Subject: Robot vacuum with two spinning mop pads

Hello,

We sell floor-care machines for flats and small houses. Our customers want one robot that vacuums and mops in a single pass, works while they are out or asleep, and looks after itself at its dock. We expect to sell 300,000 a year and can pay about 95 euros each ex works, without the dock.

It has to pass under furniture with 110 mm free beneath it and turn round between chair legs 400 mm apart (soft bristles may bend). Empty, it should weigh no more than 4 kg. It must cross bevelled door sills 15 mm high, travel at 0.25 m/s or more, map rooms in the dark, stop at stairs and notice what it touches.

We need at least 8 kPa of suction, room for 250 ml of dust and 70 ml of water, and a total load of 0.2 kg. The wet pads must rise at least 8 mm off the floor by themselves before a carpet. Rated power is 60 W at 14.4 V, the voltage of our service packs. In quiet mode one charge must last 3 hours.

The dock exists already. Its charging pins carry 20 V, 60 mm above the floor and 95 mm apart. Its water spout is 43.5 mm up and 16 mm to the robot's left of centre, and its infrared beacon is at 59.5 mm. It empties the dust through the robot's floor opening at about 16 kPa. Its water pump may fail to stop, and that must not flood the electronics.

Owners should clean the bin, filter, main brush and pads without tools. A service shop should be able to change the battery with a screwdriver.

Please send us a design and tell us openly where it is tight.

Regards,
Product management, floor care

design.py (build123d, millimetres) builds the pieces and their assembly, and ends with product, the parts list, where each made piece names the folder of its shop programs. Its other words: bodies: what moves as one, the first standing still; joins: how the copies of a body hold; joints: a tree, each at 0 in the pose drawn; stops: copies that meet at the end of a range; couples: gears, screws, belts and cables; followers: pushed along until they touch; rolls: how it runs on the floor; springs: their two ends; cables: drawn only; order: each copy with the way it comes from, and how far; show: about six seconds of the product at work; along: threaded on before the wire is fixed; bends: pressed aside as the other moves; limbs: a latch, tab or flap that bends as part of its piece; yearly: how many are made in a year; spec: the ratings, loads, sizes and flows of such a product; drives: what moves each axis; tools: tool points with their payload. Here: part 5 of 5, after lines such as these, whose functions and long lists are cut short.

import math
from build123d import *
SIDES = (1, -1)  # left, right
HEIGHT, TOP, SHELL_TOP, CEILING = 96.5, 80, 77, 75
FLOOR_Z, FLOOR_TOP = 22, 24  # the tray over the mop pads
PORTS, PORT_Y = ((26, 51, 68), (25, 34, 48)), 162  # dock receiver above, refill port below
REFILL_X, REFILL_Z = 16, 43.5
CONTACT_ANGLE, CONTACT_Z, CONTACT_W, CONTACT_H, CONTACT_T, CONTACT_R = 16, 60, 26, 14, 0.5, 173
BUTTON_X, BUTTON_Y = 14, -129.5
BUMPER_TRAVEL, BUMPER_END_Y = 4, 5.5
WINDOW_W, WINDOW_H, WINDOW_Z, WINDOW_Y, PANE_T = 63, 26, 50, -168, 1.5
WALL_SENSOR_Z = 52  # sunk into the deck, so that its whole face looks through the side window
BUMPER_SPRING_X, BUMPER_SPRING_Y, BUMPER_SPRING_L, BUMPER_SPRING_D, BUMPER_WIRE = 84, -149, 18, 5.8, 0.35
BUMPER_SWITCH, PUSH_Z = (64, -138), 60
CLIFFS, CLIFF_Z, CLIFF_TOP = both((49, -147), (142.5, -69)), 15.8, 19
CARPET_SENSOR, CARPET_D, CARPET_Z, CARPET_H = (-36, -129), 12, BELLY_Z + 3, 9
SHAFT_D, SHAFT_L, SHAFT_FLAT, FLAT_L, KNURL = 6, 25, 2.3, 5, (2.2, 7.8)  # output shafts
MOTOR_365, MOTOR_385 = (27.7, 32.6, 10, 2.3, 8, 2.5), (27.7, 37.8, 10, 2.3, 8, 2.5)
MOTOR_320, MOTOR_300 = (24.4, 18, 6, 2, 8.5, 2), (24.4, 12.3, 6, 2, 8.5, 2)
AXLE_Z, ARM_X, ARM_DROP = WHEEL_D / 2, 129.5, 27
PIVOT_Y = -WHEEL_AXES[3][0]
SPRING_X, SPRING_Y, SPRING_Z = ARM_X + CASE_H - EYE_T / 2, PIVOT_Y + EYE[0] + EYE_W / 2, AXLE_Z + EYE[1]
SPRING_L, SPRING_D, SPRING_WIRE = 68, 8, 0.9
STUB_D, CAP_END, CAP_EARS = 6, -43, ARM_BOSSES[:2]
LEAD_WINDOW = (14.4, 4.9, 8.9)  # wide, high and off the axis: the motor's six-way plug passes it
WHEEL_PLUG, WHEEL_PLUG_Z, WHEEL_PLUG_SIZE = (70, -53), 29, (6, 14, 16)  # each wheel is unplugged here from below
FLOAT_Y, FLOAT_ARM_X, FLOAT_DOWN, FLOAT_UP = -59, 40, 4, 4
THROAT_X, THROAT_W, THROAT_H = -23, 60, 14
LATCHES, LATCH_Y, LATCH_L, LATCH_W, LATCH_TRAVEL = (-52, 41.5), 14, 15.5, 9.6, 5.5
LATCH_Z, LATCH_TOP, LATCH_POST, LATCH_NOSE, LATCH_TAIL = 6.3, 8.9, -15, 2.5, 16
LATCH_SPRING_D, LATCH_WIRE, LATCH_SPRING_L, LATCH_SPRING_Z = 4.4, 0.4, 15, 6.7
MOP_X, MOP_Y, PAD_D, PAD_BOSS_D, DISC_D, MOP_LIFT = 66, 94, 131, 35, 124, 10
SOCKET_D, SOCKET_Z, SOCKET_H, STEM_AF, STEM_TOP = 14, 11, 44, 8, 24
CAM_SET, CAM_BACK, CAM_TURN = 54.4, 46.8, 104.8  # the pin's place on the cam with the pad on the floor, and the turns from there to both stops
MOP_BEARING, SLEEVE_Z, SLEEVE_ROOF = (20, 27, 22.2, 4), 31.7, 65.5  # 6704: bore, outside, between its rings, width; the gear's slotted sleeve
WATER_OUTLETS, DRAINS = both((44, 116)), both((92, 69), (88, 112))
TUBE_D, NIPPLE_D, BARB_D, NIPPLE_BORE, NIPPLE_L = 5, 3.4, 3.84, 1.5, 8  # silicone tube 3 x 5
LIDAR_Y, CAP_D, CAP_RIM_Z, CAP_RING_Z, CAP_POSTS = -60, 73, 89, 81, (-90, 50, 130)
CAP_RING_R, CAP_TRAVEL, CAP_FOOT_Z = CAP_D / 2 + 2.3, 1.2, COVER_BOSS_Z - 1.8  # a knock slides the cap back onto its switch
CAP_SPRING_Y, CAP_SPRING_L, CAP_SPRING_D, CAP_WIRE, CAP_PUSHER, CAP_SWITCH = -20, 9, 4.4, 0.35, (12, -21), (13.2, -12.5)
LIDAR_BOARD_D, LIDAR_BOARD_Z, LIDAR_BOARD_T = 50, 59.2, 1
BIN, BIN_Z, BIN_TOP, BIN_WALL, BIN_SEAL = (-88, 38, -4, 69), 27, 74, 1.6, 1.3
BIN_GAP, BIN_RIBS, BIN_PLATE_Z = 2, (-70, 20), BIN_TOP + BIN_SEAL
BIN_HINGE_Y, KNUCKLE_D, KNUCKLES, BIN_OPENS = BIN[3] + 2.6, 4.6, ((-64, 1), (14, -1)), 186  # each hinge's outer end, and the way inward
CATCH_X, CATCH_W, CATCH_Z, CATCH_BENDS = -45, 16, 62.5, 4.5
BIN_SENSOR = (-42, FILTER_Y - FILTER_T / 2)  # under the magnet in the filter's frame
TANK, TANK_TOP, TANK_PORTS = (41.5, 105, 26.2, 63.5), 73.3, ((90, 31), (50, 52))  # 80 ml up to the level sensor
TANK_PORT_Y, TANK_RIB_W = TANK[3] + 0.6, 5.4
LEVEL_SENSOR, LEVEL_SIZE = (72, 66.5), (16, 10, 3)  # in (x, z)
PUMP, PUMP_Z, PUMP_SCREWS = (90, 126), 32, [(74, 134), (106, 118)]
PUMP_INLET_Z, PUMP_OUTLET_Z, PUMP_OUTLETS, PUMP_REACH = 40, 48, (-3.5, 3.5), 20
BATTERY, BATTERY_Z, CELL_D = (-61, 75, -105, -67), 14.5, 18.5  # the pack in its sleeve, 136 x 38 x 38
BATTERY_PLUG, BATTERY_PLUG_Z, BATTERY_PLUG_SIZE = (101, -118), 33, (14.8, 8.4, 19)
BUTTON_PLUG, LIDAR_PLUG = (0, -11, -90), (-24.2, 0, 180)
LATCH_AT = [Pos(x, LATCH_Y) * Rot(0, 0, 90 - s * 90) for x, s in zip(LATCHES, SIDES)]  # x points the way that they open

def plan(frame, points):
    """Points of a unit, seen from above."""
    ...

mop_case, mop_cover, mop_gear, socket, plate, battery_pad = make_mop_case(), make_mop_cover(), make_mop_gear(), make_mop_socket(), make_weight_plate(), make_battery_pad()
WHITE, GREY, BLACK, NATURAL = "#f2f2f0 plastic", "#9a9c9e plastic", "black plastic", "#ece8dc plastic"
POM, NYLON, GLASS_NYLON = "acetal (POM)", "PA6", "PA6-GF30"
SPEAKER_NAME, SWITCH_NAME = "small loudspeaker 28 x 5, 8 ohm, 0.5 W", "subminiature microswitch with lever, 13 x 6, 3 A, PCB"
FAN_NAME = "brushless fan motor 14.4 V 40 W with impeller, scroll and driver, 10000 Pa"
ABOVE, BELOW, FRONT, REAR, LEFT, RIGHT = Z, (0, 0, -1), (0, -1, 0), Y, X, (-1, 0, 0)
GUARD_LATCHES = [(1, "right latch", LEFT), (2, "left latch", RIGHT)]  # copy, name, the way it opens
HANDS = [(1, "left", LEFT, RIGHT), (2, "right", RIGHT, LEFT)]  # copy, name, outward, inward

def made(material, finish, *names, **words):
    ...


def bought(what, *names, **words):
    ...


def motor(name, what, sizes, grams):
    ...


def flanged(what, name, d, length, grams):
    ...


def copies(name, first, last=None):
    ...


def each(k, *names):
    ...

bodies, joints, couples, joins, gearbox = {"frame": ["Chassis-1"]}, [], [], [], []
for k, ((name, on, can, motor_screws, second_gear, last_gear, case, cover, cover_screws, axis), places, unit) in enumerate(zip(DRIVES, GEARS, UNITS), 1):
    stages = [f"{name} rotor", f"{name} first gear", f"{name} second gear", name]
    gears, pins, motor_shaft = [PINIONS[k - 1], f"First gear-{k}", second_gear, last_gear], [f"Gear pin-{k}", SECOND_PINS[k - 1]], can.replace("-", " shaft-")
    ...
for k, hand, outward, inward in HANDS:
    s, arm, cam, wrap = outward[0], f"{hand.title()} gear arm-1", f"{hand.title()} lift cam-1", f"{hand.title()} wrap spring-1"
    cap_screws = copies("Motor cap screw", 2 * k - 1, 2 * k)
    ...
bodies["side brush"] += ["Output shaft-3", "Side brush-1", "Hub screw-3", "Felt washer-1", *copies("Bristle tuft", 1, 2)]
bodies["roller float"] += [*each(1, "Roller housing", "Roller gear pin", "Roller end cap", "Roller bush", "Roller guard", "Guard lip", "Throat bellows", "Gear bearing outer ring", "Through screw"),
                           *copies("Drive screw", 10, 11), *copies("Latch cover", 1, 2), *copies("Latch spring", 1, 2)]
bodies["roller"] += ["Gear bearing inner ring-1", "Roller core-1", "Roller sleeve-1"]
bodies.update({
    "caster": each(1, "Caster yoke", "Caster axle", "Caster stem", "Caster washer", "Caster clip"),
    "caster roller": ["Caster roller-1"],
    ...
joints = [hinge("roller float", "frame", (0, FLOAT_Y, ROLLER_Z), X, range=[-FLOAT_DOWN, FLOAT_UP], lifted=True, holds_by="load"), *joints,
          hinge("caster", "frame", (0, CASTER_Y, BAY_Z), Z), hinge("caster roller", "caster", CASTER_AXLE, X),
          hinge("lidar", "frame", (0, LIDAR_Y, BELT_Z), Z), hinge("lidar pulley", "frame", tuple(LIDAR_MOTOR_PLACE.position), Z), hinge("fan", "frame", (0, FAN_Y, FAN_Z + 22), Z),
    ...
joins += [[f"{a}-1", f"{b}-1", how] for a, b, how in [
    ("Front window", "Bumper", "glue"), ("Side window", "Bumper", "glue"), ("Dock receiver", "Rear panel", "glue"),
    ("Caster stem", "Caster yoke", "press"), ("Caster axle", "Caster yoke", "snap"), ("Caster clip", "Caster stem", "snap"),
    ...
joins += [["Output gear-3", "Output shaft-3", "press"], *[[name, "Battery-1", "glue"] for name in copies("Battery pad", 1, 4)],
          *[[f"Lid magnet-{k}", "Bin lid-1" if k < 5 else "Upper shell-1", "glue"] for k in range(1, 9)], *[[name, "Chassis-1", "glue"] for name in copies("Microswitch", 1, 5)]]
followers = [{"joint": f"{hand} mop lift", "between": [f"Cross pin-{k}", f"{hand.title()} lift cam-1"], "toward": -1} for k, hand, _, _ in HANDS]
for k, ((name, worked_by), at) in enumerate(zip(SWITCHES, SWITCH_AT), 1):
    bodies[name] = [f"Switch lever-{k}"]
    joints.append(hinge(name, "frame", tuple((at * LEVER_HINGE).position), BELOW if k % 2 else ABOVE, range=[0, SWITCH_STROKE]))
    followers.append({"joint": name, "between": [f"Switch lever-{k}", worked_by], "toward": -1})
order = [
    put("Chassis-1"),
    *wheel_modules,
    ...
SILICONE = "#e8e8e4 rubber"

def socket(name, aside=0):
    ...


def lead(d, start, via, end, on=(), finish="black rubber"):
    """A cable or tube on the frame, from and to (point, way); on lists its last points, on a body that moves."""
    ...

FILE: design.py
def pair(cable, *onward):
    """A cable as its two cores, side by side; onward takes the second one to a terminal of its own."""
    side, cores = Vector(1, 2, 3), ([], [])
    for body, point, way in cable["through"]:
        way = Vector(way).normalized()
        side = (side - way * side.dot(way)).normalized()
        for core, s in zip(cores, SIDES):
            core.append((body, tuple(Vector(point) + side * s * 0.3 * cable["d"]), tuple(way)))
    cores[1][-1:] = [("frame", *step) for step in onward] or cores[1][-1:]
    return [{"d": round(0.6 * cable["d"], 1), "finish": finish, "through": core} for core, finish in zip(cores, ("red rubber", "black rubber"))]


# Rails: 14.4 V from the pack through a 10 A plug, a 10 A fuse and a MOSFET that the power key and the controller hold on; 4.2 A at full power, 8.8 A with every drive at its limit.
#   5 V, 1.4 A from a TPS5430, switched for the lidar and the obstacle module; 3.3 V, 0.9 A from a TLV62569.
#   20 V from the dock's contacts to a BQ24650, which charges with 1.5 A, then at 16.8 V, minds the pack's thermistor, and works with the robot off.
# Motors: six DRV8870, limited to 0.85 A for each wheel and each mop, 1.5 A for the roller and 0.4 A for the side brush; the pump on a low-side MOSFET;
#   the fan has its own driver (14.4 V, 2.8 A, PWM in, speed out); the lidar's motor and coil hang on the lidar board (5 V, 0.35 A).
# Inputs of the STM32: encoders on timers; cliff, wall and carpet sensors, pack and dock voltage, and the currents of roller, side brush and mops on its converter.
#   A current at its limit for half a second is a jam and stops that motor; the same rise tells that a pad, run backward, has reached its top stop.
#   Lidar, obstacle module and mapping computer on serial lines; bin and level sensors, dock receiver, keys, bumper, cap and drop switches on pins.
#   A drop switch opens in the last 3 mm of its wheel's fall; that or a key stops all drives. The speaker hangs on a PAM8302.
# Each lead below is named for what it reaches, and the last four are the water tubes
CABLES = [
    *pair(lead(3.6, socket("battery"), [(98, -115, 61)], ((*BATTERY_PLUG, BATTERY_PLUG_Z + BATTERY_PLUG_SIZE[2]), BELOW))),  # battery connector
    *pair(lead(3.6, ((*BATTERY_PLUG, BATTERY_PLUG_Z), BELOW), [(97.5, -110.5, 22.5), (87, -92.5, 22)], ((BATTERY[1], -86.5, 23), RIGHT))),  # battery, from its connector
    *pair(lead(2.1, socket("left wheel"), [(42.5, -42.5, 59), (49, -41, 52), (64, -47.5, 52.5)], ((*WHEEL_PLUG, WHEEL_PLUG_Z + WHEEL_PLUG_SIZE[2]), BELOW))),  # left wheel connector
    *pair(lead(2.1, socket("right wheel"), [(-42.5, -44.5, 58), (-50, -43, 51.5), (-65.5, -47.5, 52.5)], ((-WHEEL_PLUG[0], WHEEL_PLUG[1], WHEEL_PLUG_Z + WHEEL_PLUG_SIZE[2]), BELOW))),  # right wheel connector
    *[core for _, hand, (s, _, _), _ in HANDS for core in pair(lead(  # each wheel's motor and encoder, from its connector through the cap's window
        2.1, ((s * WHEEL_PLUG[0], PIVOT_Y - 1, WHEEL_PLUG_Z), BELOW), [], ((s * 76, PIVOT_Y - 1, 23.5), (s, 0, 0)),
        on=[(f"{hand} arm", (s * (ARM_X + x), PIVOT_Y, AXLE_Z - LEAD_WINDOW[2]), (s, 0, 0)) for x in (CAP_END, -MOTOR_365[1] - 3)]))],
    *pair(lead(2, socket("roller"), [(42.5, -32, 60), (43, -27.5, 52.5)], ((46, -14, 51), REAR), on=[("roller float", (47, 1, 55.5), (0.2, 1, 0.3))])),  # roller motor
    *pair(lead(1.8, socket("left rear", 5), [(127.5, -63.5, 63), (143.5, -64, 62.5), (149.5, -44.5, 64), (145.5, 18.5, 67.5), (136.5, 48, 53), (122.5, 57, 30.5)], ((116.5, 72.7, 26), (0, 1, -0.1)))),  # left mop motor
    *pair(lead(1.4, socket("left rear"), [(125.5, -64, 66.5), (142.5, -65, 68.5), (147.5, -45, 70.5), (144.5, 15, 69.5), (128, 46, 64.5), (109, 62.5, 65.5), (98, 65.8, 66.5), (86, 68, 66.5)], ((LEVEL_SENSOR[0] + 4, TANK[3] + LEVEL_SIZE[2], LEVEL_SENSOR[1]), (-0.9, -0.4, 0)))),  # level sensor
    *pair(lead(1.6, socket("left rear", -3.5), [(119.5, -65.5, 65), (141, -67, 65), (147, -41, 64), (145, 19.5, 62), (141.5, 54, 61), (133.5, 85.5, 62.5), (118, 109.5, 64)], ((100, 124, 65), RIGHT))),  # pump
    lead(1.6, socket("left side cliff"), [(118, -80, 62), (127.5, -79.5, 54.5), (136, -75, 39.5)], ((141, -70, CLIFF_TOP), BELOW)),  # left side cliff sensor
    *pair(lead(1.2, socket("left drop"), [(125.5, -69, 61.5), (140.5, -65.5, 59), (149.5, -49, 59), (150.5, -37.5, 59.5)], ((144.5, -33.9, 60), (-0.9, -0.4, 0))), ((141, -31.5, 60), RIGHT), ((134.3, -33.9, 60), (-0.7, -0.7, 0))),  # left drop switch
    lead(1.6, socket("right side cliff"), [(-121, -77.5, 60.5), (-129.5, -79.5, 53.5), (-136, -76, 41)], ((-141, -70, CLIFF_TOP), BELOW)),  # right side cliff sensor
    *pair(lead(1.2, socket("right drop"), [(-130.5, -65.5, 63.5), (-143.5, -63.5, 63), (-149, -48, 64), (-149, -37, 63)], ((-144.5, -33.9, 60), (0.8, -0.3, -0.5))), ((-141, -31.5, 60), LEFT), ((-134.3, -33.9, 60), (0.7, -0.7, 0))),  # right drop switch
    lead(1.4, socket("wall"), [(-115, -56.5, 63.5), (-138, -65.5, 58), (-149.5, -51.5, 61.5)], ((-153, -42.5, WALL_SENSOR_Z + 7), REAR)),  # wall sensor
    *pair(lead(1.6, socket("brush"), [(-109, -84, 62.5), (-105, -92, 59.5), (-93.5, -99, 58.5)], ((-84, -101.5, 56), (1, 0, -0.5)))),  # side brush motor
    *pair(lead(1.4, socket("speaker"), [(-44.5, -59.5, 62.5), (-48.5, -52, 59), (-79.5, -18.5, 59), (-102, 16, 60.5), (-106, 43.5, 53.5), (-126.5, 56.5, 42.5)], ((-143.3, 68.5, 28.3), (0, 0.6, -0.8))), ((-140.7, 68.5, 28.3), (0, 0.6, -0.8))),  # speaker
    lead(2.6, socket("fan"), [(-89, -9, 64), (-99.5, 31.5, 59), (-96, 69, 56), (-62, 75.5, 58), (-46, 87, 61), (-32, 101.5, 64.5)], ((-17.5, 112, 66), (0.9, 0.4, 0))),  # fan
    *pair(lead(1.8, socket("right rear", 3), [(-79.5, -16, 64), (-94.5, 7, 59), (-102.5, 31, 56), (-107, 51.5, 34)], ((-116.5, 72.7, 26), (0, 1, -0.1)))),  # right mop motor
    *pair(lead(1.4, socket("right rear", -2), [(-82.5, -11, 67.5), (-94, 8, 66.5), (-102.5, 37.5, 55.5), (-92.5, 71, 39.5), (-68.5, 77, 30.5), (-56, 74.5, 27)], ((BIN_SENSOR[0] - 5, BIN_SENSOR[1] + 1.5, FLOOR_TOP + 1.2), (0.8, -0.6, 0)))),  # bin sensor
    lead(1.4, socket("dock", 3), [(-72.5, -13.5, 67), (-92, 1.5, 69.5), (-98, 32, 63), (-94, 69.5, 54), (-67.5, 74.5, 52), (-46.5, 86.5, 55), (-35, 115.5, 61), (-38.5, 141.5, 62), (-47.5, 151, 61)], ((-58.6, 155.8, CONTACT_Z), (-0.7, 0.7, 0))),  # right charging contact
    lead(1.4, socket("dock", 1), [(-68.5, -15.5, 67.5), (-89.5, -0.5, 71), (-95.5, 33.5, 63), (-93.5, 70, 51.5), (-64, 75.5, 48.5), (-43, 89.5, 54.5), (-23.5, 123, 71), (8.5, 139, 70.5), (43.5, 142, 63)], ((58.6, 155.8, CONTACT_Z), REAR)),  # left charging contact
    *pair(lead(1.4, socket("dock", -2), [(-69.5, -14.5, 62), (-97, 1.5, 69.5), (-91.5, 30, 66), (-97.5, 68, 45.5), (-65, 74.5, 43.5), (-37, 97, 46.5), (-30.5, 119.5, 63), (-10.5, 142.5, 63)], ((-5, 155.4, 60), REAR))),  # dock receiver
    *pair(lead(1.6, socket("lidar"), [(-32.5, -62.5, 61.5)], ((LIDAR_PLUG[0], LIDAR_Y, 61.7), LEFT))),  # lidar
    *pair(lead(1.2, socket("cap"), [(39, -61, 62.5), (33.5, -44, 61), (26, -16, 60)], ((CAP_SWITCH[0] + 5.6, CAP_SWITCH[1] + 3.5, 60), RIGHT)), ((CAP_SWITCH[0] + 5, CAP_SWITCH[1] + 3.5, 62), RIGHT), ((CAP_SWITCH[0], CAP_SWITCH[1] + 3.5, 60.5), (-0.8, 0, -0.6))),  # lidar cap switch
    lead(1.6, socket("left front cliff"), [(40.5, -141, 62.5), (47.5, -144.5, 54), (51, -145, 38.5)], ((51, -145, CLIFF_TOP), BELOW)),  # left front cliff sensor
    *pair(lead(1.2, socket("left bumper"), [(47, -137, 64.5), (51, -137, 63.5), (59.5, -132.5, 61)], ((BUMPER_SWITCH[0], -133, 60), (0.8, -0.6, 0))), ((BUMPER_SWITCH[0], -131.5, 59.5), LEFT), ((BUMPER_SWITCH[0] + 5.1, -133, 60), (0.8, -0.6, 0))),  # left bumper switch
    lead(1.6, socket("right front cliff"), [(-40.5, -141.5, 62.5), (-47.5, -144.5, 54), (-51, -145, 37)], ((-51, -145, CLIFF_TOP), BELOW)),  # right front cliff sensor
    *pair(lead(1.2, socket("right bumper"), [(-47, -137, 64.5), (-51, -137, 63.5), (-59.5, -132.5, 61)], ((-BUMPER_SWITCH[0], -133, 60), (-0.8, -0.6, 0))), ((-BUMPER_SWITCH[0], -131.5, 59.5), RIGHT), ((-BUMPER_SWITCH[0] - 5.1, -133, 60), (-0.8, -0.6, 0))),  # right bumper switch
    lead(1.4, socket("carpet"), [(-31, -139, 64), (-37, -137, 61), (-39, -129.5, 54)], ((*CARPET_SENSOR, CARPET_Z + CARPET_H), BELOW)),  # carpet sensor
    lead(1.4, socket("obstacle"), [(-14, -146.5, 66.5)], ((-14, -151, WINDOW_Z + 11), BELOW)),  # obstacle module
    *pair(lead(1.6, socket("buttons"), [(11, -142, 66), (4, -145, 67)], ((0, BUTTON_Y + BUTTON_PLUG[1], 67.4), REAR))),  # buttons
    *pair(lead(1, ((-38.8, -33.6, 49.7), FRONT), [(-41, -45, 56), (-21, -46.5, 62)], ((-15, LIDAR_Y + 13, LIDAR_BOARD_Z + 1), (0.9, 0, -0.4))), ((-15, -47, 62.6), LEFT), ((-11.4, LIDAR_Y + 13, LIDAR_BOARD_Z + 1), (0.6, 0, -0.8))),  # lidar motor
    *pair(lead(0.8, ((0, LIDAR_Y - 15.9, 66.5), (0, 0.6, -0.8)), [(0, -75, 63.5)], ((1.8, LIDAR_Y - 17, LIDAR_BOARD_Z + 1), (0.5, -0.5, -0.7))), ((-1.8, LIDAR_Y - 17, LIDAR_BOARD_Z + 1), (-0.5, -0.5, -0.7))),  # sending coil
    *pair({"d": 0.8, "through": [("lidar", (0, LIDAR_Y + 18.6, 70), (0, -0.7, 0.7)), ("lidar", (0, LIDAR_Y + 16.8, 73.5), (0, -0.4, 0.9)), ("lidar", (0, LIDAR_Y + 12, 77), FRONT)]}),  # receiving coil to optical head
    lead(TUBE_D, ((REFILL_X, PORT_Y - 4, REFILL_Z), FRONT), [(18.5, 149, 44), (32, 128.5, 46.5), (37.5, 98.5, 49.5), (48.5, 77, 51.5)], ((TANK_PORTS[1][0], TANK_PORT_Y + 2.5, TANK_PORTS[1][1]), FRONT), finish=SILICONE),  # refill
    lead(TUBE_D, ((TANK_PORTS[0][0], TANK_PORT_Y + 2.5, TANK_PORTS[0][1]), REAR), [(90, 77, 32)], ((PUMP[0], PUMP[1] - PUMP_REACH + 5.5, PUMP_INLET_Z), REAR), finish=SILICONE),  # tank to pump
    lead(TUBE_D, ((PUMP[0] - PUMP_REACH + 5.5, PUMP[1] + PUMP_OUTLETS[0], PUMP_OUTLET_Z), RIGHT), [(59, 120.5, 45.5), (48, 117.5, 38)], ((*WATER_OUTLETS[0], FLOOR_TOP + 2.5), BELOW), finish=SILICONE),  # pump to left pad
    lead(TUBE_D, ((PUMP[0] - PUMP_REACH + 5.5, PUMP[1] + PUMP_OUTLETS[1], PUMP_OUTLET_Z), RIGHT), [(61.5, 126.5, 50), (45, 117, 56.5), (20.5, 100.5, 67), (-6, 94, 69), (-28, 98.5, 63), (-41, 110.5, 46.5)], ((*WATER_OUTLETS[1], FLOOR_TOP + 2.5), BELOW), finish=SILICONE),  # pump to right pad
]

product = {
    "name": "Robot vacuum with spinning mop pads",
    "yearly": 300000,
    "pieces": {
        **made("ABS", WHITE, "Chassis", "Bottom cover", "Upper shell", "Top cover", "Bin lid", "Rear panel", "Mop disc"),
        **made("PC-ABS", WHITE, "Bumper", "Bumper strip", "Lidar cap"),
        **made("PC", "#e6e6e4 plastic", "Button panel", flexible=True),
        **made("PC", "#101012 plastic", "Front window", "Side window", "Lidar hood", "Lidar base", "Lidar rotor"),
        **made("ABS", GREY, "Roller housing", "Roller guard", "Latch cover", "Fan duct", "Bin top"),
        **made("ABS", "clear", "Dust bin"),
        **made("PP", NATURAL, "Water tank", "Tank lid"),
        **made(GLASS_NYLON, GREY, "Left gear arm", "Right gear arm", "Arm cover", "Motor cap", "Wheel hub"),
        **made(GLASS_NYLON, BLACK, "Roller gear case", "Roller gear cover", "Brush gear case", "Brush gear cover", "Mop gear case", "Mop gear cover", "Roller core"),
        **made(POM, NATURAL, "First gear", "Output gear", "Mop gear", "Roller gear", "Mop socket", "Lidar pulley", "Roller end cap"),
        **made(POM, GREY, "Guard latch"),
        **made(POM, WHITE, "Caster yoke", "Dock roller"),
        **made(NYLON, NATURAL, "Second gear", "Idler gear", "Left lift cam", "Right lift cam"),
        **made(NYLON, BLACK, "Caster roller"),
        **made("TPE", "#2a2a2c rubber", "Tyre"),
        **made("TPU", "#2a2a2c rubber", "Guard lip"),
        **made("TPU", GREY, "Side brush"),
        **made("rubber NR", "#d8302a rubber", "Roller sleeve"),
        **made("rubber EPDM", "black rubber", "Throat bellows", "Fan cradle", "Throat flap"),
        **made("foam", "#303030 foam", "Inlet gasket", "Duct gasket", "Floor gasket", "Fan pad", "Exhaust foam", "Top gasket", "Battery pad"),
        **made("foam", "#303030 foam", "Filter gasket", folder="duct_gasket"),
        **made("felt", "grey felt", "Felt washer"),
        **made("fabric", "#c8c8c8 fabric", "Pad backing", "Hook tape"),
        **made("brass C360", "brass", "Pinion", "Brush pinion"),
        **made("stainless steel 304", "stainless steel", "Caster stem", "Caster axle"),
        **made("stainless steel 303", "stainless steel", "Output shaft", threads=[{"male": False, "d": 3, "pitch": 0.5, "from": [0, 0, SHAFT_L], "to": [0, 0, SHAFT_L - 7]}]),
        **made("mild steel S235", "zinc steel", "Counterweight plate"),
        **made("galvanised steel DX51D", "zinc steel", "Pivot clamp"),
        **made("brass C260", "nickel", "Charging contact"),
        **made("spring steel", "steel", "Wheel spring", "Bumper spring", "Cap spring"),
        **made("stainless steel 304", "stainless steel", "Mop spring", "Latch spring"),
        **made("stainless spring steel 301", "stainless steel", "Left wrap spring", "Right wrap spring", flexible=True),
        **made("FR4", "green", "Main board", "Button board", "Lidar board"),
        **bought("TAPPING 2.9x9.5", "Bottom screw", "Shell screw", "Panel screw", "Duct screw", "Pump screw", "Obstacle screw"),
        **bought("TAPPING 2.2x6.5", "Cover screw", "Cliff screw", "Strip screw", "Case screw", "Drive screw", "Motor cap screw", "Clamp screw", "Rotor screw", "Lidar board screw", "Lidar screw", "Board screw", "Button screw"),
        **bought("TAPPING 2.2x16", "Through screw"),
        **flanged("thread-forming screw 2.2 x 6.5, washer head 7.5", "Cap screw", 2.2, 6.5, 0.45),
        **flanged("thread-forming screw 2.9 x 9.5, washer head 9", "Weight screw", 2.9, 9.5, 0.95),
        # The machine screws are ordered with a locking patch
        **bought("ISO7045 M3x6", "Hub screw"), **bought("ISO7045 M2.5x4", "Motor screw"), **bought("ISO7045 M2x4", "Small motor screw"),
        **bought("half-length grooved pin 2 x 12", "Hinge pin", material="stainless steel", finish="stainless steel", grams=0.3),

        **bought("ISO2338 2x12", "Gear pin"), **bought("ISO2338 2x16", "Second gear pin"), **bought("ISO2338 2x10", "Roller gear pin"), **bought("ISO2338 3x26", "Cross pin"),
        **bought("ISO7089 M4", "Caster washer"), **bought("DIN6799 3.2", "Caster clip"), **bought("MAGNET 6x2", "Lid magnet"), **bought("MAGNET 5x3", "Disc magnet", "Filter magnet"), **bought("MAGNET 8x3", "Socket magnet"),
        **bought("BEARING 686", "Wheel bearing inner ring", "Wheel bearing outer ring"),
        **bought("BEARING 6800", "Gear bearing inner ring", "Gear bearing outer ring"),
        **bought("BEARING 6803", "Lidar bearing inner ring", "Lidar bearing outer ring"),
        **bought("shielded ball bearing 6704, 20 x 27 x 4", "Mop bearing inner ring", "Mop bearing outer ring", material="bearing steel", finish="steel", grams=2.6),
        **bought("oil-filled sintered bush 14 x 18 x 5", "Mop bush", material="sintered bronze", finish="bronze", grams=3.4),
        **bought("oil-filled sintered bush 4 x 7 x 4", "Roller bush", material="sintered bronze", finish="bronze", grams=0.7),
        **bought("lip seal 14 x 19 x 3, NBR", "Mop seal", material="rubber NBR", finish="black rubber", grams=0.6),
        **bought("round drive belt 1.5 mm, endless, 205 long", "Lidar belt", material="polyurethane", finish="black rubber", grams=0.4, flexible=True),
        **motor("Wheel motor", "brushed DC motor 365, 14.4 V, 6500 rpm, stall 1.5 A, suppressed, with 8-pole magnet and Hall encoder", MOTOR_365, 66),
        **motor("Mop motor", "brushed DC motor 365, 14.4 V, 12000 rpm, stall 3 A, suppressed", MOTOR_365, 62),
        **motor("Roller motor", "brushed DC motor 385, 14.4 V, 11400 rpm, stall 5 A, suppressed", MOTOR_385, 75),
        **motor("Brush motor", "brushed DC motor 320, 14.4 V, 11000 rpm, stall 0.8 A, suppressed, knurled shaft", MOTOR_320, 30),
        **motor("Lidar motor", "brushed DC motor 300, 5 V, 4200 rpm, stall 0.3 A, suppressed, knurled shaft", MOTOR_300, 21),
        **bought(FAN_NAME, "Suction fan", material="PC", finish=BLACK, grams=150),
        **bought(FAN_NAME, "Fan impeller", material="PC", finish=GREY, grams=12),
        **bought("peristaltic pump 12 V 2 W, two outlets", "Water pump", material="POM", finish=NATURAL, grams=45),
        **bought("lithium-ion battery pack 14.4 V 5.2 Ah, 4S2P 18650, 136 x 38 x 38, with protection board and thermistor", "Battery", material="PVC", finish="#3c6fb4 plastic", grams=400),
        **bought("wire-to-wire connector, 3 ways, 10 A each, keyed, mated", "Battery connector", material="PA6", finish=NATURAL, grams=3),
        **bought("wire-to-wire connector, 6 ways, 2 A each, keyed, mated", "Wheel connector", material="PA6", finish=NATURAL, grams=1.2),
        **bought("EPDM duckbill check valve 5 x 3, opens at 10 kPa", "Refill valve", "Relief valve", material="rubber EPDM", finish="black rubber", grams=0.06),
        **bought("silicone umbrella valve, 24 across, opens at 12 kPa", "Bin air valve", material="silicone", finish=SILICONE, grams=0.5),
        **bought("vent membrane on a weldable PP backing, 7 across, passes air and holds water", "Tank vent", material="PP", finish=WHITE, grams=0.02),
        **bought("pleated filter cartridge E11, 84 x 44 x 12", "Filter", material="paper", finish=NATURAL, grams=16),
        **bought("laser triangulation head 0.5 W, with 100 nF series-tuned rectifier and 3.3 V regulator, infrared data link and slotted angle sensor", "Lidar optical head", material="PC", finish=BLACK, grams=28),
        **bought("air-core coil 36 x 32 x 5, 24 uH, 0.3 ohm", "Sending coil", material="copper", finish="copper", grams=5),
        **bought("air-core coil 41 x 37 x 4, 27 uH, 0.4 ohm", "Receiving coil", material="copper", finish="copper", grams=4),
        **bought("structured-light obstacle module 5 V 1 W", "Obstacle module", material="PC", finish=BLACK, grams=28),
        **bought("infrared cliff sensor 3.3 V, emitter and receiver in a clear shell", "Cliff sensor", material="PC", finish="#303034 plastic", grams=1.5),
        **bought("infrared wall sensor 3.3 V", "Wall sensor", material="PC", finish=BLACK, grams=2),
        **bought("infrared dock receiver 3.3 V", "Dock receiver", material="PC", finish=BLACK, grams=2),
        **bought("Hall switch 3.3 V, potted", "Bin sensor", material="PC", finish=BLACK, grams=0.3),
        **bought("capacitive water level switch 3.3 V", "Level sensor", material="PC", finish=BLACK, grams=0.7),
        **bought("ultrasonic carpet sensor 300 kHz, 12 x 9", "Carpet sensor", material="aluminium", finish=BLACK, grams=2),
        **bought(SPEAKER_NAME, "Speaker basket", material="zinc steel", finish="zinc steel", grams=5.2),
        **bought(SPEAKER_NAME, "Speaker cone", material="paper or polyester film", finish="black", grams=0.16, flexible=True),
        **bought(SPEAKER_NAME, "Speaker gasket", material="grey board", finish="grey", grams=0.08),
        **bought(SPEAKER_NAME, "Speaker terminals", material="epoxy board with solder pads", finish="green", grams=0.03),
        **bought(SWITCH_NAME, "Microswitch", material="pbt", finish=BLACK, grams=0.45),
        **bought(SWITCH_NAME, "Switch lever", material="stainless steel 301", finish="stainless steel", grams=0.1),
        **bought(SWITCH_NAME, "Switch terminals", material="brass", finish="silver-plated", grams=0.066),
        **bought("nylon bristle tuft, 0.2 mm filaments", "Bristle tuft", material="PA6", finish=GREY, grams=0.3, flexible=True),
        **bought("chenille microfibre cloth, ring of 131", "Pad pile", material="fabric", finish="#c8c8c8 fabric", grams=14),
    },
    "bodies": bodies,
    "joins": joins,
    "joints": joints,
    "stops": [*[{"joint": f"{hand} arm", "at": at, "between": [f"{hand.title()} gear arm-1", "Chassis-1"]} for _, hand, _, _ in HANDS for at in (0, ARM_DROP)],
              *[{"joint": f"{hand} lift cam", "at": at, "between": [f"{hand.title()} lift cam-1", f"Cross pin-{k}"]} for k, hand, _, _ in HANDS for at in (-CAM_BACK, CAM_TURN)],
              *[{"joint": name, "at": at, "between": [f"Guard latch-{k}", "Roller guard-1"]} for k, name, _ in GUARD_LATCHES for at in (0, LATCH_TRAVEL)],
              {"joint": "bumper", "at": 0, "between": ["Bumper strip-1", "Chassis-1"]}, {"joint": "bumper", "at": BUMPER_TRAVEL, "between": ["Bumper-1", "Chassis-1"]},
              *[{"joint": "lidar cap", "at": at, "between": ["Lidar cap-1", "Top cover-1"]} for at in (0, CAP_TRAVEL)],
              {"joint": "bin top", "at": BIN_OPENS, "between": ["Bin top-1", "Dust bin-1"]},
              {"joint": "roller float", "at": -FLOAT_DOWN, "between": ["Roller housing-1", "Bottom cover-1"]}, {"joint": "roller float", "at": FLOAT_UP, "between": ["Roller housing-1", "Chassis-1"]}],
    "couples": [*couples, {"follows": "lidar pulley", "drive": "lidar", "between": ["Lidar rotor-1", "Lidar pulley-1"], "belt": "Lidar belt-1"}],
    "followers": followers,
    "limbs": [{"name": "bin catch", "of": "Bin top-1", "box": [[CATCH_X - CATCH_W, BIN[2] - 7, CATCH_Z - 5], [CATCH_X + CATCH_W, BIN[2] + 0.5, BIN_PLATE_Z - 0.5]],
               "at": (CATCH_X, BIN[2] - 1.7, BIN_PLATE_Z - 0.5), "axis": RIGHT, "range": [0, CATCH_BENDS]}],
    "bends": [["Throat bellows-1", "Chassis-1"], *[[name, "Roller guard-1"] for name in copies("Bristle tuft", 1, 2)]],
    "springs": [spring for k, hand, (s, _, _), _ in HANDS for spring in (
        {"copy": f"Wheel spring-{k}", "from": [f"{hand} arm", (s * SPRING_X, SPRING_Y, SPRING_Z)], "to": ["frame", (s * SPRING_X, SPRING_Y + SPRING_L, SPRING_Z)]},
        {"copy": f"Bumper spring-{k}", "from": ["bumper", (s * BUMPER_SPRING_X, BUMPER_SPRING_Y, PUSH_Z)], "to": ["frame", (s * BUMPER_SPRING_X, BUMPER_SPRING_Y + BUMPER_SPRING_L, PUSH_Z)]},
        {"copy": f"Mop spring-{k}", "from": [f"{hand} mop lift", (s * MOP_X, MOP_Y, SOCKET_H)], "to": [f"{hand} mop", (s * MOP_X, MOP_Y, SLEEVE_ROOF)]})] + [
        {"copy": "Cap spring-1", "from": ["lidar cap", (0, CAP_SPRING_Y, CAP_FOOT_Z + 0.9)], "to": ["frame", (0, CAP_SPRING_Y + CAP_SPRING_L, CAP_FOOT_Z + 0.9)]}] + [
        {"copy": f"Latch spring-{k}", "from": [name, (*ends[0], LATCH_SPRING_Z)], "to": ["roller float", (*ends[1], LATCH_SPRING_Z)]}
        for (k, name, _), ends in zip(GUARD_LATCHES, [plan(at, [(LATCH_TAIL, 0), (LATCH_TAIL + LATCH_SPRING_L, 0)]) for at in LATCH_AT])],
    "rolls": {"along": FRONT, "wheels": [["left wheel", "Tyre-1"], ["right wheel", "Tyre-2"], ["caster roller", "Caster roller-1"]]},
    "drives": [*[drive for k, hand, _, _ in HANDS for drive in (
                   {"joint": f"{hand} wheel", "by": each(k, "Wheel motor", "Wheel motor shaft"), "rated": 0.25, "peak": 0.7, "speed": 480},
                   {"joint": f"{hand} mop", "by": each(k, "Mop motor", "Mop motor shaft"), "rated": 0.17, "peak": 0.3, "speed": 1200})],
               {"joint": "roller", "by": each(1, "Roller motor", "Roller motor shaft"), "rated": 0.05, "peak": 0.1, "speed": 7200},
               {"joint": "side brush", "by": each(1, "Brush motor", "Brush motor shaft"), "rated": 0.03, "peak": 0.08, "speed": 960},
               {"joint": "lidar", "by": each(1, "Lidar motor", "Lidar motor shaft"), "rated": 0.003, "peak": 0.01, "speed": 1800},
               {"joint": "fan", "by": each(1, "Suction fan", "Fan impeller"), "rated": 0.009, "peak": 0.012, "speed": 180000}],
    "tools": [{"on": "Dust bin-1", "at": (THROAT_X, 45, BIN_Z), "payload_kg": 0.2}],
    "cables": CABLES,
    "order": order,
    "show": [{"move": {"roll": 220, "left mop": -720, "right mop": 720, "side brush": 540, "roller": 1800, "lidar": 900, "fan": 3600}, "seconds": 2.2, "steady": True},
             {"move": {"left mop": CAM_TURN - 720, "right mop": 720 - CAM_TURN, "left lift cam": CAM_TURN, "right lift cam": CAM_TURN, "lidar": 1260}, "seconds": 1},
             {"move": {"roll": 400, "side brush": 1080, "roller": 3600, "lidar": 1980, "fan": 7200}, "seconds": 1.8, "steady": True},
             {"move": {"bumper": BUMPER_TRAVEL, "lidar": 2100}, "seconds": 0.3},
             {"move": {"roll": 340, "bumper": 0, "left mop": -720, "right mop": 720, "left lift cam": 0, "right lift cam": 0, "lidar": 2460}, "seconds": 1}],
    # 60 W is the rated power with the fan at full speed; the 3 hours are those of the quiet mode, at about 24 W
    "spec": {"size": [None, None, HEIGHT], "grams": 3400, "volts": 14.4, "watts": 60, "run_hours": 3},
}
